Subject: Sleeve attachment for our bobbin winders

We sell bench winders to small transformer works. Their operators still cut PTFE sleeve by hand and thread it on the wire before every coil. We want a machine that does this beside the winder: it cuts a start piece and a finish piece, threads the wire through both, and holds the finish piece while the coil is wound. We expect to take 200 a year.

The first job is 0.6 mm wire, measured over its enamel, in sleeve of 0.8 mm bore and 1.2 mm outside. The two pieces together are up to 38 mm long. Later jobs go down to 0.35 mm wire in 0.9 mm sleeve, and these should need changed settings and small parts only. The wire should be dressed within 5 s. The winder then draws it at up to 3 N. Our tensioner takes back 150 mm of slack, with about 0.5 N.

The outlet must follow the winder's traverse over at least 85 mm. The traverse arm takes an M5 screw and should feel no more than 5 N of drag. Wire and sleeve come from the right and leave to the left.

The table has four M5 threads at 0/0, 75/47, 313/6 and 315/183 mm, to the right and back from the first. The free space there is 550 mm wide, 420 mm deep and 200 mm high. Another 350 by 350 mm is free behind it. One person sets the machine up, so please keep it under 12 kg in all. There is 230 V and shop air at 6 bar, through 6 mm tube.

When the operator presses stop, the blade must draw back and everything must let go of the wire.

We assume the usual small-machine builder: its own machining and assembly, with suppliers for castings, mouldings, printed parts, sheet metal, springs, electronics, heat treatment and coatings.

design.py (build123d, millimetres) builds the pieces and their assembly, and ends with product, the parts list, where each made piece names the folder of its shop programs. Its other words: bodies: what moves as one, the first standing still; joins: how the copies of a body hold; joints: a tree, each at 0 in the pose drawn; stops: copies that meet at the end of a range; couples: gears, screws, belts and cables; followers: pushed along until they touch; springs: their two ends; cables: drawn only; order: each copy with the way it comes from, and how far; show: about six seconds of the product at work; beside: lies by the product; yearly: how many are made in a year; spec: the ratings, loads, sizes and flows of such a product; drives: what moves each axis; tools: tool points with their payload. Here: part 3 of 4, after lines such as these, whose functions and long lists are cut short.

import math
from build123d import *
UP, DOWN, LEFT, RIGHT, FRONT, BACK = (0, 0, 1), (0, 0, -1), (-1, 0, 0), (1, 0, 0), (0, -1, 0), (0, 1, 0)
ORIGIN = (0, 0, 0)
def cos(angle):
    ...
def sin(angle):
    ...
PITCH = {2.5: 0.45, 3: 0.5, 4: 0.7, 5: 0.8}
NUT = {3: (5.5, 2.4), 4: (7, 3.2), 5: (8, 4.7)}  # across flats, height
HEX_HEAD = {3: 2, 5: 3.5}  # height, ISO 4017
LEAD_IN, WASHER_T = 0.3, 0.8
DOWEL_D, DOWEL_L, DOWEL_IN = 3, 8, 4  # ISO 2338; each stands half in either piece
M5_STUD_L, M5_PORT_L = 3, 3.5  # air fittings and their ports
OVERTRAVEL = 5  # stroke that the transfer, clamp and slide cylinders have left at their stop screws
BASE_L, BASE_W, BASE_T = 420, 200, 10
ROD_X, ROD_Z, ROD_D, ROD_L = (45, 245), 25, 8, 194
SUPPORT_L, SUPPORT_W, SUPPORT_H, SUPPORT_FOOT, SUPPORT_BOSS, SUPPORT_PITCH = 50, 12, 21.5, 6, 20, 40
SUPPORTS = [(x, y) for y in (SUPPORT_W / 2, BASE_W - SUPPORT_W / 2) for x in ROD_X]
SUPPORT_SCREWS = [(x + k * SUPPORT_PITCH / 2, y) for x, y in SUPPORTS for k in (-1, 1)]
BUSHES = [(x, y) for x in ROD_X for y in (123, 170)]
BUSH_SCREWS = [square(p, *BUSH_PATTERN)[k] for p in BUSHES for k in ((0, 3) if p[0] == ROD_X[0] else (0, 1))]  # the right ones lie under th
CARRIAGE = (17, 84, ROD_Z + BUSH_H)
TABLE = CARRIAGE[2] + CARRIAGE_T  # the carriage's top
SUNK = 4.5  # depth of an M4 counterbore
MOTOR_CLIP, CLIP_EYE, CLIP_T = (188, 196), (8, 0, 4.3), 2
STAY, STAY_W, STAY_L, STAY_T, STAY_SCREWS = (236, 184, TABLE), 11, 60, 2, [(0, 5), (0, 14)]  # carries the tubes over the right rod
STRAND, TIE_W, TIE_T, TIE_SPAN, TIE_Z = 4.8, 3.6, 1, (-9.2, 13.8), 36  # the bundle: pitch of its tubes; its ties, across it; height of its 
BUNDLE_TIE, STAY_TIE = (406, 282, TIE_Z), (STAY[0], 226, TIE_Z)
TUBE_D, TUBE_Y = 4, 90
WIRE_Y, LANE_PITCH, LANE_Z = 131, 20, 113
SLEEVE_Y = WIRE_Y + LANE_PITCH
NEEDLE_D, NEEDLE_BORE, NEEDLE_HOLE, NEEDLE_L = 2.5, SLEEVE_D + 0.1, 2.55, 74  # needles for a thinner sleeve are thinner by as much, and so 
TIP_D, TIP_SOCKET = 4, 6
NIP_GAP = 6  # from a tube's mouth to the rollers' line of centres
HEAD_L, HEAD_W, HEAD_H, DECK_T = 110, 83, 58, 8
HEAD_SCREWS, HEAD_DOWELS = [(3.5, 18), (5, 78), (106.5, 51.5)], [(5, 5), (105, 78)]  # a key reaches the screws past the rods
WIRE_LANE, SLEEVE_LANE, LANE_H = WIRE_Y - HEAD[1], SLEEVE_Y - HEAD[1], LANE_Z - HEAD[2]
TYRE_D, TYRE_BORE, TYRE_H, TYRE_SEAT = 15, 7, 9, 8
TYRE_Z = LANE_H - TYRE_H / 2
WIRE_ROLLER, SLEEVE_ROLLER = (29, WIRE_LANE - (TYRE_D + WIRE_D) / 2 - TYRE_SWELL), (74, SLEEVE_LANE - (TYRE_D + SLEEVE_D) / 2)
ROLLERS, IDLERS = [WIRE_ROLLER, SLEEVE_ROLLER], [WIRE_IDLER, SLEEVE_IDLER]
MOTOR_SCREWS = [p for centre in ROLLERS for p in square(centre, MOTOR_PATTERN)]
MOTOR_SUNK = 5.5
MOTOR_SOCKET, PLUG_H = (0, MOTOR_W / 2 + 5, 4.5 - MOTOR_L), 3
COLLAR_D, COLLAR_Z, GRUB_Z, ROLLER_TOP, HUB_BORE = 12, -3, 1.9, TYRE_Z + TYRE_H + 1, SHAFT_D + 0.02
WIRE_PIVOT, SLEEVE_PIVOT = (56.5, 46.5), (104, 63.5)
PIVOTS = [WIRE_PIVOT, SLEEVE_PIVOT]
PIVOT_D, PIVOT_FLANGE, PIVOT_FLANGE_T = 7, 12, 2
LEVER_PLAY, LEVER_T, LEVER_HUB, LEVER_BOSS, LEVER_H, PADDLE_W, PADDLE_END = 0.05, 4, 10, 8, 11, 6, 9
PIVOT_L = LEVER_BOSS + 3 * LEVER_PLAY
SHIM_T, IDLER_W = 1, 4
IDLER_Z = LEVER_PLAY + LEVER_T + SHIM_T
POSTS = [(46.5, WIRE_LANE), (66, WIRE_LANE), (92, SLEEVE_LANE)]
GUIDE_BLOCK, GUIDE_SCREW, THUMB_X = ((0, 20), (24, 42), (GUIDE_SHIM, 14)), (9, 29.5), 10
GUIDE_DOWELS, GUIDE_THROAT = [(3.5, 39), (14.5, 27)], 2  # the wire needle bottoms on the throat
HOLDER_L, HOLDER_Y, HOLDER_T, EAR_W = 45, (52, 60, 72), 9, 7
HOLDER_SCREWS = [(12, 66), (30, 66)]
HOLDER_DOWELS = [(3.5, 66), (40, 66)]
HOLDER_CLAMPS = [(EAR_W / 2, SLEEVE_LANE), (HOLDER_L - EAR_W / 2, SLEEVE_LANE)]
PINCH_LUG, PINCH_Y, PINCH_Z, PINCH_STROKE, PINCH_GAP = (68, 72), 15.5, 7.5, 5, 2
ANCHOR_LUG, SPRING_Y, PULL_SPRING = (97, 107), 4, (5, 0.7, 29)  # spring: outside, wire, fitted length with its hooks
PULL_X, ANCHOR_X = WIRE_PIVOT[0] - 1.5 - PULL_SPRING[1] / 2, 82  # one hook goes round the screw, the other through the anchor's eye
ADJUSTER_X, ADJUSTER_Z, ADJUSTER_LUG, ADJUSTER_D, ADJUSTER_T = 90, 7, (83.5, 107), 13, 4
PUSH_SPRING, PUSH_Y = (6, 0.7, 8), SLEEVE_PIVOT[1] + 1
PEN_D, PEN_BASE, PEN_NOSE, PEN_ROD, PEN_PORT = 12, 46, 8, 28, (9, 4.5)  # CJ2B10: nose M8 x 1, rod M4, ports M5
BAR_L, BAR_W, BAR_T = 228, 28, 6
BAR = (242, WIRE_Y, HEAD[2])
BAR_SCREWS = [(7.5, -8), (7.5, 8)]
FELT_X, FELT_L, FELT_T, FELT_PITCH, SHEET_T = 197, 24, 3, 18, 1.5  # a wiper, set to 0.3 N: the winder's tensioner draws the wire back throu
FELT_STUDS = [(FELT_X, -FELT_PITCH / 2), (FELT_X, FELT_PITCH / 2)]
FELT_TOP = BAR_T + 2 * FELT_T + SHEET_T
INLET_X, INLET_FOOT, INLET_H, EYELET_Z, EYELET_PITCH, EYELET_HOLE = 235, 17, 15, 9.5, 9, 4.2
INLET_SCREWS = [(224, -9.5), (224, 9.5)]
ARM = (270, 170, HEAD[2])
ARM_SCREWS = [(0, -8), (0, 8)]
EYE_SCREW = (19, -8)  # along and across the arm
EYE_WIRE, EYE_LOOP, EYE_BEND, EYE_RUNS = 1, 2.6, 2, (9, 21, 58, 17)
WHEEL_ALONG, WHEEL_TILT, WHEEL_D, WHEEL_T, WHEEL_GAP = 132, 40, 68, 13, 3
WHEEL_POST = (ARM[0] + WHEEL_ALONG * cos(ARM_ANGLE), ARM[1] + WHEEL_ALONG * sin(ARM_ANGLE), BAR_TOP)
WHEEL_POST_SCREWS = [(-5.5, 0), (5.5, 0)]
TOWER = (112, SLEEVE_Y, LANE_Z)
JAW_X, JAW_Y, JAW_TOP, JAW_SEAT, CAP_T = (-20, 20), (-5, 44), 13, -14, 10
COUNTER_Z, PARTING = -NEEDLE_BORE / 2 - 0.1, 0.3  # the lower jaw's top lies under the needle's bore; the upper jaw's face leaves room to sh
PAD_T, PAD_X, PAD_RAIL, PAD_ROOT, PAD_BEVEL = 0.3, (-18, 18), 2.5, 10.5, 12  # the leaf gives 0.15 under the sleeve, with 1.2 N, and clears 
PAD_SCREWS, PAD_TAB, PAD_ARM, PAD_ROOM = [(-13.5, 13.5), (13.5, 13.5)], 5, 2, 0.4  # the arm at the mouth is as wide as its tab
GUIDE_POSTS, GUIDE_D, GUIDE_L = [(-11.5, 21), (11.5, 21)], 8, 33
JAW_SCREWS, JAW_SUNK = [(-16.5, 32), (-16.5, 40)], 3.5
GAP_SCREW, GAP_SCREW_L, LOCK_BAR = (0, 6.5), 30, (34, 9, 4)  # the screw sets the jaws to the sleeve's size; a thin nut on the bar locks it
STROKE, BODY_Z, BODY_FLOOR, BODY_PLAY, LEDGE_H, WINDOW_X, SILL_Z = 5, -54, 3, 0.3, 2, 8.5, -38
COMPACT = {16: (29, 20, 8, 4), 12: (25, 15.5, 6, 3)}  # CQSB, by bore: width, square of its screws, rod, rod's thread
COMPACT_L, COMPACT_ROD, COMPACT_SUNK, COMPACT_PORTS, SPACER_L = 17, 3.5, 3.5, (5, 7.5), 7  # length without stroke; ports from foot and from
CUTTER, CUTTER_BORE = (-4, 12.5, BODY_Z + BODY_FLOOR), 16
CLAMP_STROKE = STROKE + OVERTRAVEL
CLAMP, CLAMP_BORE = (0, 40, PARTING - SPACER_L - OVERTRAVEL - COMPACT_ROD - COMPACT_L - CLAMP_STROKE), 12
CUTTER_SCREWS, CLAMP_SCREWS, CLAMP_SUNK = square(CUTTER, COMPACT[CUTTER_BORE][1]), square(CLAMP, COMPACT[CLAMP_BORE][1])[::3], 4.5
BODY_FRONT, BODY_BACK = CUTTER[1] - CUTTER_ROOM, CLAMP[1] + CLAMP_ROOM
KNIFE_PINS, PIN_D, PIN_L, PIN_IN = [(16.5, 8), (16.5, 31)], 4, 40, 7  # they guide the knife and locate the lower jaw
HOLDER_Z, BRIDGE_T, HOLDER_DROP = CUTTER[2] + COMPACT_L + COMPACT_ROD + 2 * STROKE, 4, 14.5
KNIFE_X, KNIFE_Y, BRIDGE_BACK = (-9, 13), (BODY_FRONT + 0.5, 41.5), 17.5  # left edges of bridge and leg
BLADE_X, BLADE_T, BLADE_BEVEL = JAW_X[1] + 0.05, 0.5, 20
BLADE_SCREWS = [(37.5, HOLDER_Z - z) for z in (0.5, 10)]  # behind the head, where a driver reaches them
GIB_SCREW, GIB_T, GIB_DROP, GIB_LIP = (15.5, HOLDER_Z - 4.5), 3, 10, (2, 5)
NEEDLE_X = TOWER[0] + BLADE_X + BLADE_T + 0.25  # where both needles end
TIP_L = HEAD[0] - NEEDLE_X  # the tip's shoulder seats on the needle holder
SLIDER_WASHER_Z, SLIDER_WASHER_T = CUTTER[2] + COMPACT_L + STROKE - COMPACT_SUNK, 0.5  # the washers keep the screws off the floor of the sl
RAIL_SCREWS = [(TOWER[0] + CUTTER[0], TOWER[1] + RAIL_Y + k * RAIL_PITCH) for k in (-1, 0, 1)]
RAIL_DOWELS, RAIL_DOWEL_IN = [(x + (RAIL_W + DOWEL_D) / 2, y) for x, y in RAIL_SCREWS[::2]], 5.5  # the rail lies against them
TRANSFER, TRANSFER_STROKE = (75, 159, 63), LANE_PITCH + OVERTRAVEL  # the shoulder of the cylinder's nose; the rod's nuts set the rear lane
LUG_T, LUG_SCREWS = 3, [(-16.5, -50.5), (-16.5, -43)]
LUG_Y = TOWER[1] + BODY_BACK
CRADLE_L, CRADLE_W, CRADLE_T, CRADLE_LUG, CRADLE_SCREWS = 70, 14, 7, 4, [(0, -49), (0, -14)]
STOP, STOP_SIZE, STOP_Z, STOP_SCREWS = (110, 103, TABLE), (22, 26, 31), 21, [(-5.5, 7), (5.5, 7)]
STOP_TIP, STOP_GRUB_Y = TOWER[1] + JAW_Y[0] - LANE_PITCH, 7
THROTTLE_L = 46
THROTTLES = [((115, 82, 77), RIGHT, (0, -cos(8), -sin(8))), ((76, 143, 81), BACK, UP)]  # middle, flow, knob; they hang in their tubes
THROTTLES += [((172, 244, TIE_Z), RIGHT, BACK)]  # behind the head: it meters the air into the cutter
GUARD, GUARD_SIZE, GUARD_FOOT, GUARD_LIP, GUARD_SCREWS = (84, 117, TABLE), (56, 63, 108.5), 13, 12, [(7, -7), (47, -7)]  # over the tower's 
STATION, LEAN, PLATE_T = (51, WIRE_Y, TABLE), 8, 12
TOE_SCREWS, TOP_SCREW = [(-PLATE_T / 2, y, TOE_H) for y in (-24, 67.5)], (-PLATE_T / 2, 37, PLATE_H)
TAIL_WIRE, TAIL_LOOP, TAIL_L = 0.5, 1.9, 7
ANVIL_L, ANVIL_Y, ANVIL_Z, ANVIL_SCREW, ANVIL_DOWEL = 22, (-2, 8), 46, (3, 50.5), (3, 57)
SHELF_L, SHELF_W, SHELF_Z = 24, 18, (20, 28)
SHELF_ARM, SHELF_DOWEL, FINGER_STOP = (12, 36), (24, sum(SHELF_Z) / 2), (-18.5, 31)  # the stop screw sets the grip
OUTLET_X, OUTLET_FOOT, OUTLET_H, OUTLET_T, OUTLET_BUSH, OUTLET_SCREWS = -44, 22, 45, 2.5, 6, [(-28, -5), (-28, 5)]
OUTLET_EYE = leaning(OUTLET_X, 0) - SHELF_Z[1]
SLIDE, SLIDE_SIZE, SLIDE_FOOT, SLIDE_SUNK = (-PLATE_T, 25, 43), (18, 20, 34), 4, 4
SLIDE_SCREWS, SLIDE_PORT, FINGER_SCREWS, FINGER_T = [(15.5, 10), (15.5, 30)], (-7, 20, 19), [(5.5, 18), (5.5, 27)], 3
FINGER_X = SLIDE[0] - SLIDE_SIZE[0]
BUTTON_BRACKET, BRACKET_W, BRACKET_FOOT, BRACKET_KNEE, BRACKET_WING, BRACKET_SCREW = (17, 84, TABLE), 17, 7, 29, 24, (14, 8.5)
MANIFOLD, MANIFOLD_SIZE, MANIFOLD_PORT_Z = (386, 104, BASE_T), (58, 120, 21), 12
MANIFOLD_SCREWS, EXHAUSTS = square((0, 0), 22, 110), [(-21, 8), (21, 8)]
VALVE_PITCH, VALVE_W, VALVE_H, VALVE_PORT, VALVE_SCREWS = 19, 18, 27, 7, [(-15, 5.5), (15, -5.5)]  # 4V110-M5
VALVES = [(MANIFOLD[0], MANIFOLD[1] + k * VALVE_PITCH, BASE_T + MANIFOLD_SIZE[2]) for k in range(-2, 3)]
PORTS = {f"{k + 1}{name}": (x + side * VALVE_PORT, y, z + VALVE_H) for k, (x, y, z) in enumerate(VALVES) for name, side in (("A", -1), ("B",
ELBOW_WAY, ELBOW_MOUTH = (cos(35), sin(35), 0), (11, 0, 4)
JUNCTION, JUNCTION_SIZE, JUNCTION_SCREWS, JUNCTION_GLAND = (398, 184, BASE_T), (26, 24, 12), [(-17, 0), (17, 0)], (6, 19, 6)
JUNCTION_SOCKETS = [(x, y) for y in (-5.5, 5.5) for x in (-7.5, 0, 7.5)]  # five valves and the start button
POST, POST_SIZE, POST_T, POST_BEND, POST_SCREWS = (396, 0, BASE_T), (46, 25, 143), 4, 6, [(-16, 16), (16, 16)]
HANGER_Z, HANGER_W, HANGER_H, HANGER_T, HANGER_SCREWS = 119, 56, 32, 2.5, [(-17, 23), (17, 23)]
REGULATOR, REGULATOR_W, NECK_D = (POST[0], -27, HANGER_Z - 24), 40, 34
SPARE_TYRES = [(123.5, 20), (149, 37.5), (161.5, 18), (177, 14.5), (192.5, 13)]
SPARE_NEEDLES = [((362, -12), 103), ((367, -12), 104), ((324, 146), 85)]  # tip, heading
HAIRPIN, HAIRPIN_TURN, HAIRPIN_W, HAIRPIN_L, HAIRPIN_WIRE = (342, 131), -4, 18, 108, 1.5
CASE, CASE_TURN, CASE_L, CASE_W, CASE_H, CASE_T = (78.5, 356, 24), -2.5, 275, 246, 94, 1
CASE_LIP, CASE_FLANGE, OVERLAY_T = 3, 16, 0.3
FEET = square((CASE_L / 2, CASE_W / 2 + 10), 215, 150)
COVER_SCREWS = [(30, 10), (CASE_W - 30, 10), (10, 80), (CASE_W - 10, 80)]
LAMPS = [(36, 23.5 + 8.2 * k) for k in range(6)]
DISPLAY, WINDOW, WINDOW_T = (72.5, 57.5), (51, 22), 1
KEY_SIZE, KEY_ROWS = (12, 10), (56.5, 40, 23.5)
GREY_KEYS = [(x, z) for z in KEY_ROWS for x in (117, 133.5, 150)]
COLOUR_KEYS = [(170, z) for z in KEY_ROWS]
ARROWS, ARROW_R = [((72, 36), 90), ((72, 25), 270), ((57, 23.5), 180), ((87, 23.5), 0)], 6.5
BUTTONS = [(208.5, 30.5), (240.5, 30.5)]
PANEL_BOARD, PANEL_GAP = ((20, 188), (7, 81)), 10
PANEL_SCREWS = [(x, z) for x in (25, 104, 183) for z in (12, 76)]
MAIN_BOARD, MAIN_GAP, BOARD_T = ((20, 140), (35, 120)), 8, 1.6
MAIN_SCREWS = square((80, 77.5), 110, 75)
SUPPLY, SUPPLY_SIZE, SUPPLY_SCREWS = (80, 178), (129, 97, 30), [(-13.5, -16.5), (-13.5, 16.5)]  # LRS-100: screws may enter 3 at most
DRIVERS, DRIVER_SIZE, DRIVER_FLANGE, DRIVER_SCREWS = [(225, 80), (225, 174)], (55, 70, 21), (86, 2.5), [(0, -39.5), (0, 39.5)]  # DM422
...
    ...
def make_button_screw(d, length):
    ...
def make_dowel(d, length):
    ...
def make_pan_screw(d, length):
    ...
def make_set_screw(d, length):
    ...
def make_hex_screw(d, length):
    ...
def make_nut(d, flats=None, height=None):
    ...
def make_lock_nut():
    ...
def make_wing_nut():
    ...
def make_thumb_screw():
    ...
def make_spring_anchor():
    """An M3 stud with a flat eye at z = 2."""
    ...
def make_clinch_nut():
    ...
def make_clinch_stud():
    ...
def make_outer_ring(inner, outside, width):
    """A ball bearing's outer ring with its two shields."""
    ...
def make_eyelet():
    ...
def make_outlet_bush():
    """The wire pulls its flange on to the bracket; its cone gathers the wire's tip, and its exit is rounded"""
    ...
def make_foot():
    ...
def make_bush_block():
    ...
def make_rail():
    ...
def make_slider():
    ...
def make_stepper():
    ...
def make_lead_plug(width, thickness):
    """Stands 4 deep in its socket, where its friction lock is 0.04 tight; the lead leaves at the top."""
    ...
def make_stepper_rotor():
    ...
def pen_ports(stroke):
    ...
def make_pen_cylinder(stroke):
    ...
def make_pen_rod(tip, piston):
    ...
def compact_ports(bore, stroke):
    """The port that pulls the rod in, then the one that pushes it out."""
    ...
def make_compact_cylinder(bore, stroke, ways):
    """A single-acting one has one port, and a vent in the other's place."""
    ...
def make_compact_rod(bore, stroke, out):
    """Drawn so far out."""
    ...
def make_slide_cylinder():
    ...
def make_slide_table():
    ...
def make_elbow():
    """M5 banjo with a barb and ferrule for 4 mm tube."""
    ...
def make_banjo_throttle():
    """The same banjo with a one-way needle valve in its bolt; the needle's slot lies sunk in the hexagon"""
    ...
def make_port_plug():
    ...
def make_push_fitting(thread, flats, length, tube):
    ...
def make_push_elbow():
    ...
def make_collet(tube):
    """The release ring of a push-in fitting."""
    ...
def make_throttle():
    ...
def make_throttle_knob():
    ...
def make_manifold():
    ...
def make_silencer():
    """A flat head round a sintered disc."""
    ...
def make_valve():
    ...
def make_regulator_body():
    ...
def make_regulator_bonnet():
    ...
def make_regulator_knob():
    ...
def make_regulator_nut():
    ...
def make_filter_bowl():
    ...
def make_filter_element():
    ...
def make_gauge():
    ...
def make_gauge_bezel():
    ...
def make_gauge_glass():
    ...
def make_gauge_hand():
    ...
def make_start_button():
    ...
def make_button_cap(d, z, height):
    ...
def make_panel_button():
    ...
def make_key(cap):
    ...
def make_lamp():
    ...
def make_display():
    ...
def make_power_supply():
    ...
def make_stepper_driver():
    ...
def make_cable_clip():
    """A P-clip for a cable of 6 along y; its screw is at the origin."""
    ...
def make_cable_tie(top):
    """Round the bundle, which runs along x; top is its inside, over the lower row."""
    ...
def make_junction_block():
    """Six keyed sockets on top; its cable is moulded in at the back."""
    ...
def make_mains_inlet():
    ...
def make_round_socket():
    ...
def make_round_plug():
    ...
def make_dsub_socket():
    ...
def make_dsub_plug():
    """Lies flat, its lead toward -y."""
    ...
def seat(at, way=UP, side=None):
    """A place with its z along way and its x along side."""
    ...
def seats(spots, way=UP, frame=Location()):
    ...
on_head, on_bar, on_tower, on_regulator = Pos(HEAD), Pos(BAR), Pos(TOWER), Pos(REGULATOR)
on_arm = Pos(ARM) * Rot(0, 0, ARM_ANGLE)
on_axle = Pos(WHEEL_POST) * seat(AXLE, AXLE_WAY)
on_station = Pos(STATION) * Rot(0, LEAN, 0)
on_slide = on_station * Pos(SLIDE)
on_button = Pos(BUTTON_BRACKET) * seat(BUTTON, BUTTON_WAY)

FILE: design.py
on_pinch = on_head * seat((PINCH_LUG[1], PINCH_Y, PINCH_Z), LEFT, UP)
on_transfer = seat(TRANSFER, BACK, (-sin(40), 0, cos(40)))
on_gauge = on_regulator * seat((0, -REGULATOR_W / 2, 0), FRONT, RIGHT)
on_inlet = seat((MANIFOLD[0], MANIFOLD[1] - MANIFOLD_SIZE[1] / 2, BASE_T + MANIFOLD_PORT_Z), FRONT)
silencers = [at for y, way in zip(both(MANIFOLD_SIZE[1]), (FRONT, BACK)) for at in seats(on_y(EXHAUSTS, y), way, Pos(MANIFOLD))]
on_push_elbow = seat(PORTS["5A"], UP, ELBOW_WAY)
on_hairpin = Pos(*HAIRPIN, BASE_T) * Rot(0, 0, HAIRPIN_TURN)
on_case = Pos(CASE) * Rot(0, 0, CASE_TURN)
on_panel = on_case * seat((0, PANEL_GAP, 0), FRONT, RIGHT)  # the panel board's face
on_pedal_plug = seat((578, 267, 9.2), (-sin(27), cos(27), 0))
regulator_ports = [on_regulator * seat((x, 0, 0), way) for x, way in zip(both(REGULATOR_W), (LEFT, RIGHT))]
throttles = [seat(at, knob, flow) for at, flow, knob in THROTTLES]
sockets = seats(on_y(SOCKETS, CASE_W), BACK, on_case)
earths = [*[on_case * Pos(at) for at in EARTHS], *seats(on_x([COVER_EARTH], CASE_L), LEFT, on_case)]
on_clip, on_junction = Pos(*MOTOR_CLIP, TABLE), Pos(JUNCTION)
on_cutter, on_clamp = on_tower * Pos(CUTTER) * Rot(0, 0, 180), on_tower * Pos(CLAMP) * Rot(0, 0, 90)  # ports to the left, and to the back
motors = [on_head * Pos(*at, -DECK_T) * Rot(0, 0, turn) for at, turn in zip(ROLLERS, (0, 180))]
motor_plugs = [at * seat(MOTOR_SOCKET, BACK, RIGHT) for at in motors]
lead_plugs = [on_junction * Pos(*at, JUNCTION_SIZE[2]) for at in JUNCTION_SOCKETS]
dowels = {
    "head": seats(on_z(HEAD_DOWELS, -HEAD_H - DOWEL_IN), UP, on_head), "rail": seats(on_z(RAIL_DOWELS, TABLE - RAIL_DOWEL_IN)),
    "needles": seats(on_z(GUIDE_DOWELS + HOLDER_DOWELS, -DOWEL_IN), UP, on_head), "end": seats(on_x([ANVIL_DOWEL, SHELF_DOWEL], DOWEL_IN - PLATE_T), LEFT, on_station)}
dsub_plugs = [Pos(293, 179, BASE_T), Pos(436, 84, 0)]
needles = [seat((NEEDLE_X, SLEEVE_Y, LANE_Z), RIGHT)]
needles += [seat((*tip, BASE_T + (NEEDLE_D if tip[1] < 0 else TIP_D) / 2), (cos(a), sin(a), 0)) for tip, a in SPARE_NEEDLES]
idler_bearings = [on_head * Pos(*c, IDLER_Z + k * IDLER_W) for c in IDLERS for k in (0, 1)]
elbows = {port: seat(PORTS[port], UP, ELBOW_WAY) for port in ("1B", "2B", "3A", "3B", "4A", "4B", "5B")}
elbows |= {name: on_pinch * seat(at, RIGHT, FRONT) for name, at in zip(("pinch front", "pinch rear"), pen_ports(PINCH_STROKE))}
elbows |= {name: on_transfer * seat(at, RIGHT, way) for name, at, way in zip(("transfer nose", "transfer tail"), pen_ports(TRANSFER_STROKE), (DOWN, UP))}
elbows |= {"cutter": on_cutter * seat(compact_ports(CUTTER_BORE, STROKE)[0], RIGHT, FRONT)}
clamp_throttles = {name: on_clamp * seat(at, RIGHT, way) for name, at, way in zip(("shut", "open"), compact_ports(CLAMP_BORE, CLAMP_STROKE), (UP, FRONT))}
on_slide_throttle = on_slide * seat(SLIDE_PORT, BACK, DOWN)
PINCH_TIP = PINCH_LUG[1] - WIRE_PIVOT[0] - PADDLE_W / 2 - PINCH_GAP
TRANSFER_TIP = PEN_ROD + TRANSFER_STROKE

if __name__ == "__main__":
    m3 = {length: make_cap_screw(3, length) for length in (4, 6, 8, 12, 16, 20, 25, 30)}
    m4 = {length: make_cap_screw(4, length) for length in (8, 10, 12, 16, 25, 30)}
    pan_screw, valve_screw, pad_screw, button_screw = make_pan_screw(3, 6), make_pan_screw(2.5, 30), make_pan_screw(2.5, 4), make_button_screw(3, 6)
    felt_screw, m3_nut, m4_nut, nose_nut, panel_nut = make_pan_screw(4, 30), make_nut(3), make_nut(4), make_nut(PEN_NOSE, 11, 3), make_nut(16, 19, 3)
    supply_screw, m4_washer, thin_nut = make_pan_screw(3, 4), make_ring(4.3, 9, WASHER_T), make_nut(3, NUT[3][0], 1.5)
    dowel, knife_pin, motor_plug, lead_plug = make_dowel(DOWEL_D, DOWEL_L), make_dowel(PIN_D, PIN_L), make_lead_plug(13.8, 4.5), make_lead_plug(5.8, 7.4)
    earth_stud, earth_terminal, earth_washer = make_clinch_stud(), make_ring(4.3, 8, WASHER_T), make_ring(4.3, 8, 0.5)
    rod_grub, roller_grub, clinch_nut = make_set_screw(4, 6), make_set_screw(3, 4), make_clinch_nut()
    support, guide_rod, bush_block, stepper, rotor = make_rod_support(), make_guide_rod(), make_bush_block(), make_stepper(), make_stepper_rotor()
    tyre, pivot_bush, tube_post, needle_tube, needle_tip = make_tyre(), make_pivot_bush(), make_tube_post(), make_needle_tube(), make_needle_tip()
    shim, idler_inner, idler_outer = make_ring(3.1, 6, SHIM_T), make_ring(3, 4.6, IDLER_W), make_outer_ring(4.6, TYRE_SEAT, IDLER_W)
    felt, eyelet, guide_post, liner, slider_washer = make_felt(), make_eyelet(), make_guide_post(), make_jaw_bush(), make_ring(3.2, 6, SLIDER_WASHER_T)
    elbow, banjo_throttle, port_plug, small_collet, large_collet = make_elbow(), make_banjo_throttle(), make_port_plug(), make_collet(4), make_collet(6)
    throttle, throttle_knob, regulator_fitting = make_throttle(), make_throttle_knob(), make_push_fitting(13.2, 14, 11, 6)
    key, arrow_key, lamp, panel_button = make_key(window((0, 0), KEY_SIZE, r=1)), make_key(triangle((0, 0), 0, ARROW_R)), make_lamp(), make_panel_button()
    panel_standoff, main_standoff = make_ring(3, CLINCH_HOLE, PANEL_GAP), make_ring(3, CLINCH_HOLE, MAIN_GAP)
    driver, round_socket, round_plug, dsub_plug = make_stepper_driver(), make_round_socket(), make_round_plug(), make_dsub_plug()

    assembly = Compound(children=[
        make_base_plate(),  # Base plate-1
        *[Pos(*at, BASE_T) * support for at in SUPPORTS],  # Rod support
        *[at * m4[12] for at in seats(on_z(SUPPORT_SCREWS, BASE_T + SUPPORT_FOOT))],  # Support screw
        *[seat((x - SUPPORT_BOSS / 2, y, ROD_Z), LEFT) * rod_grub for x, y in SUPPORTS],  # Rod set screw
        *[seat((x, (BASE_W - ROD_L) / 2, ROD_Z), BACK) * guide_rod for x in ROD_X],  # Guide rod
        Pos(CARRIAGE) * make_carriage_plate(),  # Carriage plate-1
        *[Pos(*at, ROD_Z) * bush_block for at in BUSHES],  # Bush block
        *[at * m4[12] for at in seats(on_z(BUSH_SCREWS, TABLE - SUNK))],  # Bush screw
        *[at * m4[12] for at in seats(on_z(UNDER_SCREWS, CARRIAGE[2] + SUNK), DOWN)],  # Station screw
        *[at * dowel for at in sum(dowels.values(), [])],  # Dowel

        on_head * make_head_housing(),  # Head housing-1
        *[at * stepper for at in motors],  # Stepper
        *[at * motor_plug for at in motor_plugs],  # Motor plug
        *[on_head * Pos(*at, -DECK_T) * rotor for at in ROLLERS],  # Stepper rotor
        *[at * m3[6] for at in seats(on_z(MOTOR_SCREWS, -MOTOR_SUNK), UP, on_head)],  # Motor screw
        on_head * Pos(WIRE_ROLLER) * make_roller_hub(),  # Roller hub-1
        on_head * Pos(SLEEVE_ROLLER) * make_sleeve_roller(),  # Sleeve roller-1
        *[on_head * seat((x, y - COLLAR_D / 2, GRUB_Z), FRONT) * roller_grub for x, y in ROLLERS],  # Roller set screw
        *[on_head * Pos(*at, TYRE_Z) * tyre for at in (WIRE_ROLLER, *IDLERS)],  # Tyre
        on_head * Pos(*WIRE_PIVOT, LEVER_PLAY) * make_wire_lever(),  # Wire lever-1
        on_head * Pos(*SLEEVE_PIVOT, LEVER_PLAY) * make_sleeve_lever(),  # Sleeve lever-1
        *[on_head * Pos(at) * pivot_bush for at in PIVOTS],  # Pivot bush
        *[at * m4[16] for at in seats(on_z(PIVOTS, PIVOT_L + PIVOT_FLANGE_T), UP, on_head)],  # Pivot screw
        *[on_head * Pos(*at, IDLER_Z - SHIM_T) * shim for at in IDLERS],  # Idler shim
        *[at * idler_inner for at in idler_bearings],  # Idler inner ring
        *[at * idler_outer for at in idler_bearings],  # Idler outer ring
        *[at * m3[12] for at in seats(on_z(IDLERS, IDLER_Z + 2 * IDLER_W), UP, on_head)],  # Idler screw
        on_head * seat((WIRE_PIVOT[0], SPRING_Y - 3, PINCH_Z), FRONT) * m3[12],  # Spring screw-1
        on_head * seat((WIRE_PIVOT[0], PADDLE_END, PINCH_Z), FRONT) * m3_nut,  # Spring nut-1
        on_head * seat((PULL_X, SPRING_Y, PINCH_Z), RIGHT) * make_pull_spring(),  # Pull spring-1
        on_head * seat((ANCHOR_X, SPRING_Y, PINCH_Z), RIGHT, BACK) * make_spring_anchor(),  # Spring anchor-1
        *[on_head * seat((x, SPRING_Y, PINCH_Z), way) * m3_nut for x, way in zip(ANCHOR_LUG, (LEFT, RIGHT))],  # Anchor nut
        on_head * seat((ADJUSTER_X, PUSH_Y, ADJUSTER_Z), BACK) * make_push_spring(),  # Push spring-1
        on_head * seat((ADJUSTER_X, PUSH_Y + PUSH_SPRING[2], ADJUSTER_Z), BACK) * make_adjuster(),  # Adjuster-1
        on_pinch * make_pen_cylinder(PINCH_STROKE),  # Pinch cylinder-1
        on_pinch * make_pen_rod(PINCH_TIP, -15 - PINCH_STROKE),  # Pinch rod-1
        *[at * Pos(0, 0, CRADLE_LUG) * nose_nut for at in (on_pinch, on_transfer)],  # Nose nut
        *[on_head * Pos(at) * tube_post for at in POSTS],  # Tube post
        *[at * m3[4] for at in seats(on_z(POSTS, LANE_H + NEEDLE_D / 2 + 4), UP, on_head)],  # Tube screw
        on_head * make_guide_shim(),  # Guide shim-1
        on_head * make_guide_block(),  # Guide block-1
        on_head * Pos(*GUIDE_SCREW, GUIDE_BLOCK[2][1] - SUNK) * m4[16],  # Guide screw-1
        on_head * Pos(THUMB_X, WIRE_LANE, LANE_H + NEEDLE_D / 2 + 8) * make_thumb_screw(),  # Thumb screw-1
        seat((NEEDLE_X, WIRE_Y, LANE_Z), RIGHT) * make_wire_needle(),  # Wire needle-1
        on_head * make_holder_shim(),  # Holder shim-1
        on_head * make_needle_holder(),  # Needle holder-1
        *[at * m4[10] for at in seats(on_z(HOLDER_SCREWS, HOLDER_T - SUNK), UP, on_head)],  # Holder screw
        *[at * m3[4] for at in seats(on_z(HOLDER_CLAMPS, LANE_H + NEEDLE_D / 2 + 4), UP, on_head)],  # Needle screw
        *[at * needle_tip for at in needles],  # Needle tip
        *[at * Pos(0, 0, TIP_L - TIP_SOCKET) * needle_tube for at in needles],  # Needle tube
        on_head * seat((WIRE_ROLLER[0] + NIP_GAP, WIRE_LANE, LANE_H), RIGHT) * needle_tube,  # Needle tube
        seat((BAR[0], WIRE_Y, LANE_Z), RIGHT) * make_ring(2.3, 3.6, 29),  # Lead-in hose-1
        on_head * seat((SLEEVE_ROLLER[0] + NIP_GAP, SLEEVE_LANE, LANE_H), RIGHT) * make_entry_tube(),  # Entry tube-1

        on_bar * make_guide_bar(),  # Guide bar-1

        *[at * m4[12] for at in seats(on_z(BAR_SCREWS, BAR_T), UP, on_bar) + seats(on_z(ARM_SCREWS, BAR_T), UP, Pos(ARM))],  # Bar screw
        *[at * felt_screw for at in seats(on_z(FELT_STUDS, 0), DOWN, on_bar)],  # Felt screw
        *[on_bar * Pos(FELT_X, 0, BAR_T + k * FELT_T) * felt for k in (0, 1)],  # Felt
        on_bar * Pos(FELT_X, 0, FELT_TOP - SHEET_T) * make_felt_plate(),  # Felt plate-1
        on_bar * Pos(*FELT_STUDS[0], FELT_TOP) * make_lock_nut(),  # Felt nut-1
        on_bar * Pos(*FELT_STUDS[1], FELT_TOP) * Rot(0, 0, 10) * make_wing_nut(),  # Wing nut-1
        on_bar * Pos(INLET_X, 0, BAR_T) * make_inlet_bracket(),  # Inlet bracket-1
        *[at * m3[6] for at in seats(on_z(INLET_SCREWS, BAR_T + SHEET_T), UP, on_bar)],  # Inlet screw
        *[on_bar * seat((INLET_X - SHEET_T, k * EYELET_PITCH, BAR_T + EYELET_Z), LEFT) * eyelet for k in (-1, 0, 1)],  # Eyelet
        Pos(*ARM[:2], TABLE) * make_arm_post(),  # Arm post-1
        on_arm * make_wheel_arm(),  # Wheel arm-1
        on_arm * Pos(*EYE_SCREW, BAR_T) * make_wire_eye(),  # Wire eye-1
        on_arm * Pos(*EYE_SCREW, BAR_T + EYE_WIRE) * make_ring(3.2, 7, 0.5),  # Eye washer-1
        on_arm * Pos(*EYE_SCREW, BAR_T + EYE_WIRE + 0.5) * m3[6],  # Eye screw-1
        Pos(WHEEL_POST) * make_wheel_post(),  # Wheel post-1
        *[at * m3[12] for at in seats(on_z(WHEEL_POST_SCREWS, -BAR_T), DOWN, Pos(WHEEL_POST))],  # Wheel post screw
        on_axle * make_ring(5.2, 8, BEARING_Z),  # Wheel spacer-1
        on_axle * Pos(0, 0, BEARING_Z) * make_ring(5, 8.5, WHEEL_SEAT_L),  # Wheel inner ring-1
        on_axle * Pos(0, 0, BEARING_Z) * make_outer_ring(8.5, 16, WHEEL_SEAT_L),  # Wheel outer ring-1
        on_axle * Pos(0, 0, WHEEL_GAP) * make_wheel(),  # Wheel-1
        on_axle * Pos(0, 0, BEARING_Z + WHEEL_SEAT_L) * make_cap_screw(5, 16),  # Axle screw-1

        Pos(*RAIL_SCREWS[1], TABLE) * make_rail(),  # Rail-1
        Pos(*shifted([CUTTER], TOWER)[0], TABLE) * make_slider(),  # Slider-1
        on_tower * make_tower_body(),  # Tower body-1
        *[at * knife_pin for at in seats(on_z(KNIFE_PINS, CLAMP[2] - PIN_IN), UP, on_tower)],  # Knife pin
        on_cutter * make_compact_cylinder(CUTTER_BORE, STROKE, 1),  # Cutter cylinder-1
        on_cutter * make_compact_rod(CUTTER_BORE, STROKE, STROKE),  # Cutter rod-1
        *[at * slider_washer for at in seats(on_z(CUTTER_SCREWS, SLIDER_WASHER_Z), UP, on_tower)],  # Slider washer
        *[at * m3[25] for at in seats(on_z(CUTTER_SCREWS, SLIDER_WASHER_Z + SLIDER_WASHER_T), UP, on_tower)],  # Slider screw
        on_clamp * make_compact_cylinder(CLAMP_BORE, CLAMP_STROKE, 2),  # Clamp cylinder-1
        on_clamp * make_compact_rod(CLAMP_BORE, CLAMP_STROKE, OVERTRAVEL),  # Clamp rod-1
        *[at * m3[30] for at in seats(on_z(CLAMP_SCREWS, CLAMP[2] + COMPACT_L + CLAMP_STROKE - COMPACT_SUNK), UP, on_tower)],  # Cylinder screw
        on_tower * make_blade_holder(),  # Blade holder-1
        on_tower * Pos(*CUTTER[:2], HOLDER_Z + BRIDGE_T) * make_button_screw(4, 10),  # Cutter screw-1
        on_tower * Pos(0, KNIFE_Y[0], 0) * make_blade_gib(),  # Blade gib-1
        on_tower * seat(on_y([GIB_SCREW], KNIFE_Y[0] - GIB_T)[0], FRONT) * m3[6],  # Gib screw-1
        on_tower * Pos(BLADE_X, 0, 0) * make_blade(),  # Blade-1
        *[at * m3[6] for at in seats(on_x(BLADE_SCREWS, BLADE_X + BLADE_T), RIGHT, on_tower)],  # Blade screw
        on_tower * make_lower_jaw(),  # Lower jaw-1
        *[on_tower * Pos(*at, JAW_SEAT) * liner for at in GUIDE_POSTS],  # Jaw bush
        *[at * m3[16] for at in seats(on_z(JAW_SCREWS, COUNTER_Z - JAW_SUNK), UP, on_tower)],  # Jaw screw
        on_tower * Pos(0, 0, COUNTER_Z) * make_sleeve_pad(),  # Sleeve pad-1
        *[at * pad_screw for at in seats(on_z(PAD_SCREWS, COUNTER_Z + PAD_T), UP, on_tower)],  # Pad screw
        on_tower * make_upper_jaw(),  # Upper jaw-1
        *[on_tower * Pos(*at, JAW_TOP - GUIDE_L) * guide_post for at in GUIDE_POSTS],  # Guide post
        on_tower * Pos(*CLAMP[:2], PARTING - SPACER_L) * make_ring(3.2, 6, SPACER_L),  # Clamp spacer-1
        on_tower * Pos(*CLAMP[:2], JAW_TOP - CLAMP_SUNK) * m3[20],  # Clamp screw-1
        on_tower * Pos(0, 0, JAW_TOP) * make_jaw_cap(),  # Jaw cap-1
        *[at * m4[16] for at in seats(on_z(GUIDE_POSTS, JAW_TOP + CAP_T), UP, on_tower)],  # Cap screw
        on_tower * Pos(*GAP_SCREW, JAW_TOP + CAP_T) * make_lock_bar(),  # Lock bar-1
        on_tower * Pos(*GAP_SCREW, COUNTER_Z + GAP_SCREW_L) * m3[GAP_SCREW_L],  # Gap screw-1
        on_tower * Pos(*GAP_SCREW, JAW_TOP + CAP_T + LOCK_BAR[2]) * thin_nut,  # Gap nut-1
        on_tower * Pos(0, BODY_BACK, 0) * make_transfer_lug(),  # Transfer lug-1
        *[at * m3[8] for at in seats(on_y(LUG_SCREWS, BODY_BACK + LUG_T), BACK, on_tower)],  # Lug screw
        Pos(*TRANSFER[:2], TABLE) * make_cradle(),  # Cradle-1
        on_transfer * make_pen_cylinder(TRANSFER_STROKE),  # Transfer cylinder-1
        on_transfer * make_pen_rod(TRANSFER_TIP, -15),  # Transfer rod-1
        *[seat((TRANSFER[0], y, TRANSFER[2]), way) * m4_nut for y, way in ((LUG_Y, FRONT), (LUG_Y + LUG_T, BACK))],  # Rod nut
        Pos(STOP) * make_stop_block(),  # Stop block-1
        seat((STOP[0], STOP_TIP - HEX_HEAD[5], TABLE + STOP_Z), BACK) * make_hex_screw(5, 16),  # Stop screw-1
        Pos(STOP) * seat((0, STOP_SIZE[1] / 2, STOP_Z), BACK) * make_nut(5),  # Stop nut-1
        Pos(STOP) * Pos(0, STOP_GRUB_Y, STOP_Z + 2.5 + 6) * rod_grub,  # Stop set screw-1
        Pos(GUARD) * make_blade_guard(),  # Blade guard-1
        Pos(GUARD) * Pos(-SHEET_T, 0, 0) * make_guard_left_side(),  # Guard left side-1
        Pos(GUARD) * Pos(GUARD_SIZE[0], 0, 0) * make_guard_right_side(),  # Guard right side-1
        *[at * pan_screw for at in seats(on_z(GUARD_SCREWS, SHEET_T), UP, Pos(GUARD))],  # Guard screw

        on_station * make_end_plate(),  # End plate-1
        *[at * m4[16] for at in seats(TOE_SCREWS, UP, on_station)],  # Toe screw
        on_station * Pos(TOP_SCREW) * make_wire_tail(),  # Wire tail-1
        on_station * Pos(TOP_SCREW) * Pos(0, 0, TAIL_WIRE) * button_screw,  # Top screw-1
        on_station * Pos(-PLATE_T, 0, ANVIL_Z) * make_anvil(),  # Anvil-1
        on_station * seat((-3, *ANVIL_SCREW), RIGHT) * m4[16],  # Anvil screw-1
        on_slide * make_slide_cylinder(),  # Slide cylinder-1
        on_slide * make_slide_table(),  # Slide table-1
        *[at * m3[30] for at in seats(on_x(SLIDE_SCREWS, SLIDE_SUNK - SLIDE_SIZE[0]), LEFT, on_slide)],  # Slide screw
        on_station * Pos(FINGER_X, 0, 0) * make_finger(),  # Finger-1
        *[at * button_screw for at in seats(on_x(FINGER_SCREWS, -SLIDE_SIZE[0] - FINGER_T), LEFT, on_slide)],  # Finger screw
        on_station * Pos(-PLATE_T, 0, SHELF_Z[0]) * make_outlet_shelf(),  # Outlet shelf-1
        on_station * seat((-PLATE_T - SHELF_L, 0, sum(SHELF_Z) / 2), LEFT) * m4[30],  # Shelf screw-1
        on_station * Pos(*FINGER_STOP, SLIDE[2] - SLIDE_FOOT - STROKE - HEX_HEAD[3]) * make_hex_screw(3, 10),  # Finger stop-1
        on_station * Pos(*FINGER_STOP, SHELF_Z[1]) * thin_nut,  # Finger stop nut-1
        on_station * Pos(OUTLET_X, 0, SHELF_Z[1]) * make_outlet_bracket(),  # Outlet bracket-1
        *[at * m3[8] for at in seats(on_z(OUTLET_SCREWS, SHELF_Z[1] + OUTLET_T), UP, on_station)],  # Outlet screw
        on_station * seat((OUTLET_X, 0, SHELF_Z[1] + OUTLET_EYE), RIGHT) * make_outlet_bush(),  # Outlet bush-1
        Pos(BUTTON_BRACKET) * make_button_bracket(),  # Button bracket-1
        Pos(BUTTON_BRACKET) * Pos(*BRACKET_SCREW, BRACKET_FOOT) * m4[12],  # Bracket screw-1
        on_button * make_start_button(),  # Start button-1
        on_button * make_button_cap(5, 3, 3.5),  # Start cap-1
        on_button * make_nut(7, 10, 2),  # Start nut-1

        Pos(MANIFOLD) * make_manifold(),  # Manifold-1
        *[at * m4[25] for at in seats(on_z(MANIFOLD_SCREWS, MANIFOLD_SIZE[2] - SUNK), UP, Pos(MANIFOLD))],  # Manifold screw
        *[Pos(at) * valve for valve in [make_valve()] for at in VALVES],  # Valve
        *[Pos(at) * Pos(*spot, VALVE_H - 2) * valve_screw for at in VALVES for spot in VALVE_SCREWS],  # Valve screw
        *[Pos(PORTS[port]) * Rot(0, 0, turn) * port_plug for port, turn in (("1A", -25), ("2A", 30))],  # Port plug
        *[at * elbow for at in elbows.values()],  # Elbow
        *[at * banjo_throttle for at in clamp_throttles.values()],  # Clamp throttle
        on_slide_throttle * banjo_throttle,  # Slide throttle-1
        on_push_elbow * make_push_elbow(),  # Push-in elbow-1
        on_push_elbow * seat((12, 0, 12), RIGHT) * small_collet,  # Elbow collet-1
        on_inlet * make_push_fitting(9.7, 12, 11, 6),  # Manifold fitting-1
        on_inlet * Pos(0, 0, 11) * large_collet,  # Manifold collet-1
        *[at * silencer for silencer in [make_silencer()] for at in silencers],  # Silencer
        *[at * throttle for at in throttles],  # Throttle
        *[at * throttle_knob for at in throttles],  # Throttle knob
        *[at * seat((x, 0, 0), way) * small_collet for at in throttles for x, way in zip(both(THROTTLE_L - 8), (LEFT, RIGHT))],  # Throttle collet
        Pos(POST) * make_regulator_post(),  # Regulator post-1
        *[at * m4[12] for at in seats(on_z(POST_SCREWS, POST_T), UP, Pos(POST))],  # Post screw
        Pos(*POST[:2], HANGER_Z) * make_regulator_bracket(),  # Regulator bracket-1
        *[at * m4_washer for at in seats(on_y(HANGER_SCREWS, -HANGER_T), FRONT, Pos(*POST[:2], HANGER_Z))],  # Regulator washer
        *[at * m4[8] for at in seats(on_y(HANGER_SCREWS, -HANGER_T - WASHER_T), FRONT, Pos(*POST[:2], HANGER_Z))],  # Regulator screw
        on_regulator * make_regulator_body(),  # Regulator body-1
        on_regulator * make_regulator_bonnet(),  # Regulator bonnet-1
        on_regulator * make_regulator_knob(),  # Regulator knob-1
        on_regulator * make_filter_bowl(),  # Filter bowl-1
        on_regulator * make_filter_element(),  # Filter element-1
        Pos(*REGULATOR[:2], HANGER_Z + HANGER_T) * make_regulator_nut(),  # Regulator nut-1
        *[at * regulator_fitting for at in regulator_ports],  # Regulator fitting
        *[at * Pos(0, 0, 11) * large_collet for at in regulator_ports],  # Regulator collet
        on_gauge * make_gauge(),  # Gauge-1
        on_gauge * make_gauge_bezel(),  # Gauge bezel-1
        on_gauge * make_gauge_glass(),  # Gauge glass-1
        on_gauge * Rot(0, 0, 205) * make_gauge_hand(),  # Gauge hand-1

        *[Pos(*at, BASE_T) * tyre for at in SPARE_TYRES],  # Tyre
        on_hairpin * make_hairpin(),  # Hairpin-1
        on_hairpin * seat(((HAIRPIN_WIRE - HAIRPIN_W) / 2, HAIRPIN_L - 18, HAIRPIN_WIRE / 2), RIGHT) * make_hairpin_rung(),  # Hairpin rung-1
        *[at * dsub_plug for at in dsub_plugs],  # Winder plug

        on_case * make_case_tray(),  # Case tray-1
        on_case * make_case_cover(),  # Case cover-1
        on_case * make_overlay(),  # Overlay-1
        *[on_case * Pos(at) * foot for foot in [make_foot()] for at in FEET],  # Foot
        *[at * clinch_nut for at in seats(on_x(COVER_SCREWS, 2 * CASE_T), RIGHT, on_case) + seats(on_x(COVER_SCREWS, CASE_L - 2 * CASE_T), LEFT, on_case)],  # Clinch nut
        *[at * clinch_nut for at in seats(on_y(MAINS_SCREWS, CASE_W - CASE_T), FRONT, on_case)],  # Clinch nut
        *[at * pan_screw for at in seats(on_x(COVER_SCREWS, 0), LEFT, on_case) + seats(on_x(COVER_SCREWS, CASE_L), RIGHT, on_case)],  # Cover screw
        *[at * panel_standoff for at in seats(on_y(PANEL_SCREWS, 0), BACK, on_case)],  # Panel standoff
        on_panel * Pos(0, 0, -BOARD_T) * make_panel_board(),  # Panel board-1
        *[at * pan_screw for at in seats(on_y(PANEL_SCREWS, PANEL_GAP + BOARD_T), BACK, on_case)],  # Panel screw
        *[on_panel * Pos(at) * key for at in GREY_KEYS],  # Grey key
        on_panel * Pos(COLOUR_KEYS[0]) * key,  # Yellow key-1
        on_panel * Pos(COLOUR_KEYS[1]) * key,  # Green key-1
        on_panel * Pos(COLOUR_KEYS[2]) * key,  # Red key-1
        *[on_panel * Pos(at) * Rot(0, 0, heading) * arrow_key for at, heading in ARROWS],  # Arrow key
        *[on_panel * Pos(at) * lamp for at in LAMPS],  # Lamp
        on_panel * Pos(DISPLAY) * make_display(),  # Display-1
        on_panel * Pos(*DISPLAY, PANEL_GAP - 0.8) * make_display_window(),  # Display window-1
        on_case * seat(on_y(BUTTONS, -OVERLAY_T)[0], FRONT) * panel_button,  # Stop button-1
        on_case * seat(on_y(BUTTONS, -OVERLAY_T)[0], FRONT) * make_button_cap(13.6, 2, 3.5),  # Stop cap-1
        on_case * seat(on_y(BUTTONS, -OVERLAY_T)[1], FRONT) * panel_button,  # Run button-1
        on_case * seat(on_y(BUTTONS, -OVERLAY_T)[1], FRONT) * make_button_cap(13.6, 2, 3.5),  # Run cap-1
        *[at * panel_nut for at in seats(on_y(BUTTONS, CASE_T), BACK, on_case) + seats(on_y(SOCKETS, CASE_W - CASE_T), FRONT, on_case)],  # Panel nut
        *[on_case * Pos(at) * main_standoff for at in MAIN_SCREWS],  # Main standoff
        on_case * Pos(0, 0, MAIN_GAP) * make_main_board(),  # Main board-1
        *[at * pan_screw for at in seats(on_z(MAIN_SCREWS, MAIN_GAP + BOARD_T), UP, on_case)],  # Main screw
        on_case * Pos(*SUPPLY, CASE_T) * make_power_supply(),  # Power supply-1
        *[on_case * Pos(*at, CASE_T) * Rot(0, 0, 180) * driver for at in DRIVERS],  # Stepper driver
        *[at * supply_screw for at in seats(on_z(shifted(SUPPLY_SCREWS, SUPPLY), 0), DOWN, on_case)],  # Supply screw
        *[at * clinch_nut for at in seats(on_z(FLOOR_SCREWS, 0), DOWN, on_case)],  # Clinch nut
        *[at * pan_screw for at in seats(on_z(FLOOR_SCREWS, CASE_T + DRIVER_FLANGE[1]), UP, on_case)],  # Floor screw
        on_case * seat(on_y([MAINS], CASE_W)[0], BACK, RIGHT) * make_mains_inlet(),  # Mains inlet-1
        on_case * seat(on_y([DSUB], CASE_W)[0], BACK, RIGHT) * make_dsub_socket(),  # Winder socket-1
        *[at * pan_screw for at in seats(on_y(MAINS_SCREWS, CASE_W + 3) + on_y(DSUB_SCREWS, CASE_W), BACK, on_case)],  # Socket screw
        *[at * round_socket for at in sockets],  # Round socket
        *[at * round_plug for at in (*sockets[:2], on_pedal_plug)],  # Round plug
        *[at * earth_stud for at in earths],  # Earth stud
        *[at * Pos(0, 0, CASE_T) * earth_terminal for at in earths],  # Earth terminal
        *[at * Pos(0, 0, CASE_T + WASHER_T) * earth_washer for at in earths],  # Earth washer
        *[at * Pos(0, 0, CASE_T + WASHER_T + 0.5) * m4_nut for at in earths],  # Earth nut
        on_clip * make_cable_clip(),  # Cable clip-1
        on_junction * make_junction_block(),  # Junction block-1
        *[at * lead_plug for at in lead_plugs],  # Lead plug
        Pos(STAY) * make_tube_stay(),  # Tube stay-1
        *[at * pan_screw for at in (on_clip * Pos(0, 0, CLIP_T), *seats(on_z(JUNCTION_SCREWS, CLIP_T), UP, on_junction), *seats(on_z(STAY_SCREWS, STAY_T), UP, Pos(STAY)))],  # Clip screw
        Pos(STAY_TIE) * make_cable_tie(STAY[2] + STAY_T - TIE_Z),  # Stay tie-1
        Pos(BUNDLE_TIE) * make_cable_tie(STRAND + TUBE_D / 2),  # Bundle tie-1
    ])


# ---- Bill of pieces

ALUMINIUM, STEEL, STAINLESS, TURNED_STAINLESS = "aluminium 6061-T6", "steel C45", "stainless steel 304", "stainless steel 303"
BRIGHT, NICKEL, BLACK, BLUE, CASE_PAINT = "aluminium", "nickel", "blackened steel", "#1c36b4 plastic", "#d6d6c8 paint"
MADE = {
    (ALUMINIUM, BRIGHT): ["Base plate", "Rod support", "Carriage plate", "Head housing", "Guide bar", "Arm post", "Wheel arm", "Wheel post", "Jaw cap", "Cradle",
                          "Stop block", "End plate", "Outlet shelf", "Button bracket"],
    (ALUMINIUM, "black anodised"): ["Tower body"],
    (STEEL, NICKEL): ["Wire lever", "Sleeve lever", "Guide block", "Needle holder", "Anvil"],
    (STEEL, BLACK): ["Blade holder"],
    ("tool steel O1", "steel"): ["Lower jaw"],
    ("alloy steel 42CrMo4", "steel"): ["Upper jaw"],  # tempered as sold: a quench would crack it along the vee
    ("mild steel S235", NICKEL): ["Lock bar", "Transfer lug"],
    ("structural steel S355", NICKEL): ["Finger", "Regulator post", "Regulator bracket", "Blade guard", "Guard left side", "Guard right side"],
    ("mild steel S235", BLACK): ["Blade gib", "Tube stay"],
    ("hardened shaft steel", "chrome"): ["Guide rod", "Guide post"],
    (TURNED_STAINLESS, "stainless steel"): ["Roller hub", "Sleeve roller", "Tube post", "Adjuster"],
    (STAINLESS, "stainless steel"): ["Needle tube", "Entry tube", "Wire needle", "Guide shim", "Holder shim", "Felt plate", "Inlet bracket", "Outlet bracket"],
    ("spring steel", "steel"): ["Pull spring", "Push spring", "Sleeve pad"],
    ("spring steel", BLACK): ["Blade", "Wire eye", "Wire tail"],
    ("steel DC01", BLACK): ["Hairpin", "Hairpin rung"],
    ("phosphor bronze", NICKEL): ["Pivot bush"],
    ("phosphor bronze", "bronze"): ["Jaw bush"],
    ("brass C360", "brass"): ["Needle tip"],
    ("silicone", "#d9d4ca rubber"): ["Tyre"],
    ("felt", "#e6dfc6 felt"): ["Felt"],
    ("acetal (POM)", "#e9dfe2 plastic"): ["Wheel"],
    ("steel DC01", CASE_PAINT): ["Case tray", "Case cover"],
    ("PET", "#bdbab4 plastic"): ["Overlay"],
    ("acrylic", "#6e1a1e plastic"): ["Display window"],
    ("FR4", "green plastic"): ["Main board", "Panel board"],
}
STANDARD = {
    "ISO4762 M3x4": ["Tube screw", "Needle screw"], "ISO4762 M3x6": ["Motor screw", "Inlet screw", "Eye screw", "Gib screw", "Blade screw"],
    "ISO4762 M3x8": ["Lug screw", "Outlet screw"], "ISO4762 M3x12": ["Idler screw", "Spring screw", "Wheel post screw"],
    "ISO4762 M3x16": ["Jaw screw"], "ISO4762 M3x20": ["Clamp screw"], "ISO4762 M3x25": ["Slider screw"], "ISO4762 M3x30": ["Cylinder screw", "Slide screw"],
    "ISO4762 M4x8": ["Regulator screw"], "ISO7089 M4": ["Regulator washer"], "ISO4762 M4x10": ["Holder screw"],
    "ISO4762 M4x12": ["Support screw", "Bush screw", "Station screw", "Bar screw", "Bracket screw", "Post screw"],
    "ISO4762 M4x16": ["Pivot screw", "Guide screw", "Cap screw", "Anvil screw", "Toe screw"], "ISO4762 M4x25": ["Manifold screw"], "ISO4762 M4x30": ["Shelf screw"], "ISO7045 M4x30": ["Felt screw"],
    "ISO4762 M5x16": ["Axle screw"], "ISO4017 M3x10": ["Finger stop"], "ISO7380 M3x6": ["Finger screw", "Top screw"], "ISO7380 M4x10": ["Cutter screw"],
    "ISO7045 M2.5x4": ["Pad screw"], "ISO7045 M2.5x30": ["Valve screw"], "ISO2338 3x8": ["Dowel"],
    "ISO7045 M3x6": ["Cover screw", "Panel screw", "Main screw", "Floor screw", "Socket screw", "Clip screw", "Guard screw"], "ISO7045 M3x4": ["Supply screw"],
    "ISO4026 M3x4": ["Roller set screw"], "ISO4026 M4x6": ["Rod set screw", "Stop set screw"], "ISO4017 M5x16": ["Stop screw"],
    "ISO4032 M3": ["Anchor nut", "Spring nut"], "ISO4035 M3": ["Gap nut", "Finger stop nut"], "ISO4032 M4": ["Rod nut", "Earth nut"], "ISO4032 M5": ["Stop nut"], "ISO10511 M4": ["Felt nut"], "DIN315 M4": ["Wing nut"],
    "ISO7089 M3": ["Eye washer"], "BEARING 625": ["Wheel inner ring", "Wheel outer ring"], "CLINCH M3": ["Clinch nut"], "STUD M4x10": ["Earth stud"],
    "STANDOFF M3x10": ["Panel standoff"], "STANDOFF M3x8": ["Main standoff"], "FOOT 30x24": ["Foot"],
}
BLACK_SCREWS = ["Tube screw", "Pivot screw", "Guide screw", "Holder screw", "Motor screw", "Outlet screw", "Felt screw", "Slide screw", "Stop set screw"]
G_EIGHTH, G_QUARTER = (9.7, 0.907), (13.2, 1.337)  # ISO 228: diameter, pitch


def threads(male, size, spots, way, length):
    d, pitch = size if isinstance(size, tuple) else (size, PITCH[size])
    return [{"male": male, "d": d, "pitch": pitch, "from": list(at), "to": list(Vector(at) + Vector(way) * length)} for at in spots]


def unit(name, *parts):
    """A bought unit; each part is (piece, material, finish, grams, threads...)."""
    return {piece: {"bought": name, "material": material, "finish": finish, "grams": grams, **({"threads": sum(tapped, [])} if tapped else {})}
            for piece, material, finish, grams, *tapped in parts}


def pen_threads(stroke):
    return threads(True, (PEN_NOSE, 1), [ORIGIN], UP, 8) + threads(False, 5, pen_ports(stroke), LEFT, M5_PORT_L)


def compact_unit(name, piece, bore, stroke, ways, out, grams):
    thread, tip = COMPACT[bore][3], (0, 0, COMPACT_L + stroke + COMPACT_ROD + out)
    return unit(name, (f"{piece} cylinder", "aluminium", BRIGHT, grams[0], threads(False, 5, compact_ports(bore, stroke)[:ways], LEFT, M5_PORT_L)),
                (f"{piece} rod", "stainless steel", "chrome", grams[1], threads(False, thread, [tip], DOWN, 2 * thread)))


M5_STUD = threads(True, 5, [ORIGIN], DOWN, M5_STUD_L)
PANEL_THREAD = threads(True, (16, 1), [ORIGIN], DOWN, 10)
pieces = {name: {"folder": name.lower().replace(" ", "_"), "material": material, "finish": finish} for (material, finish), names in MADE.items() for name in names}
pieces["Adjuster"]["threads"] = threads(True, 4, [(0, 0, ADJUSTER_T + 1.6)], UP, 6.4)
pieces["Guide bar"]["threads"] = threads(False, 4, on_z(FELT_STUDS, 0), UP, BAR_T)
pieces["Head housing"]["threads"] = threads(False, 4, [(ADJUSTER_X, HEAD_W, ADJUSTER_Z)], FRONT, 6)
pieces |= {name: {"bought": size, "finish": BLACK if name in BLACK_SCREWS else "stainless steel"} for size, names in STANDARD.items() for name in names}
pieces["Foot"]["finish"] = "black rubber"
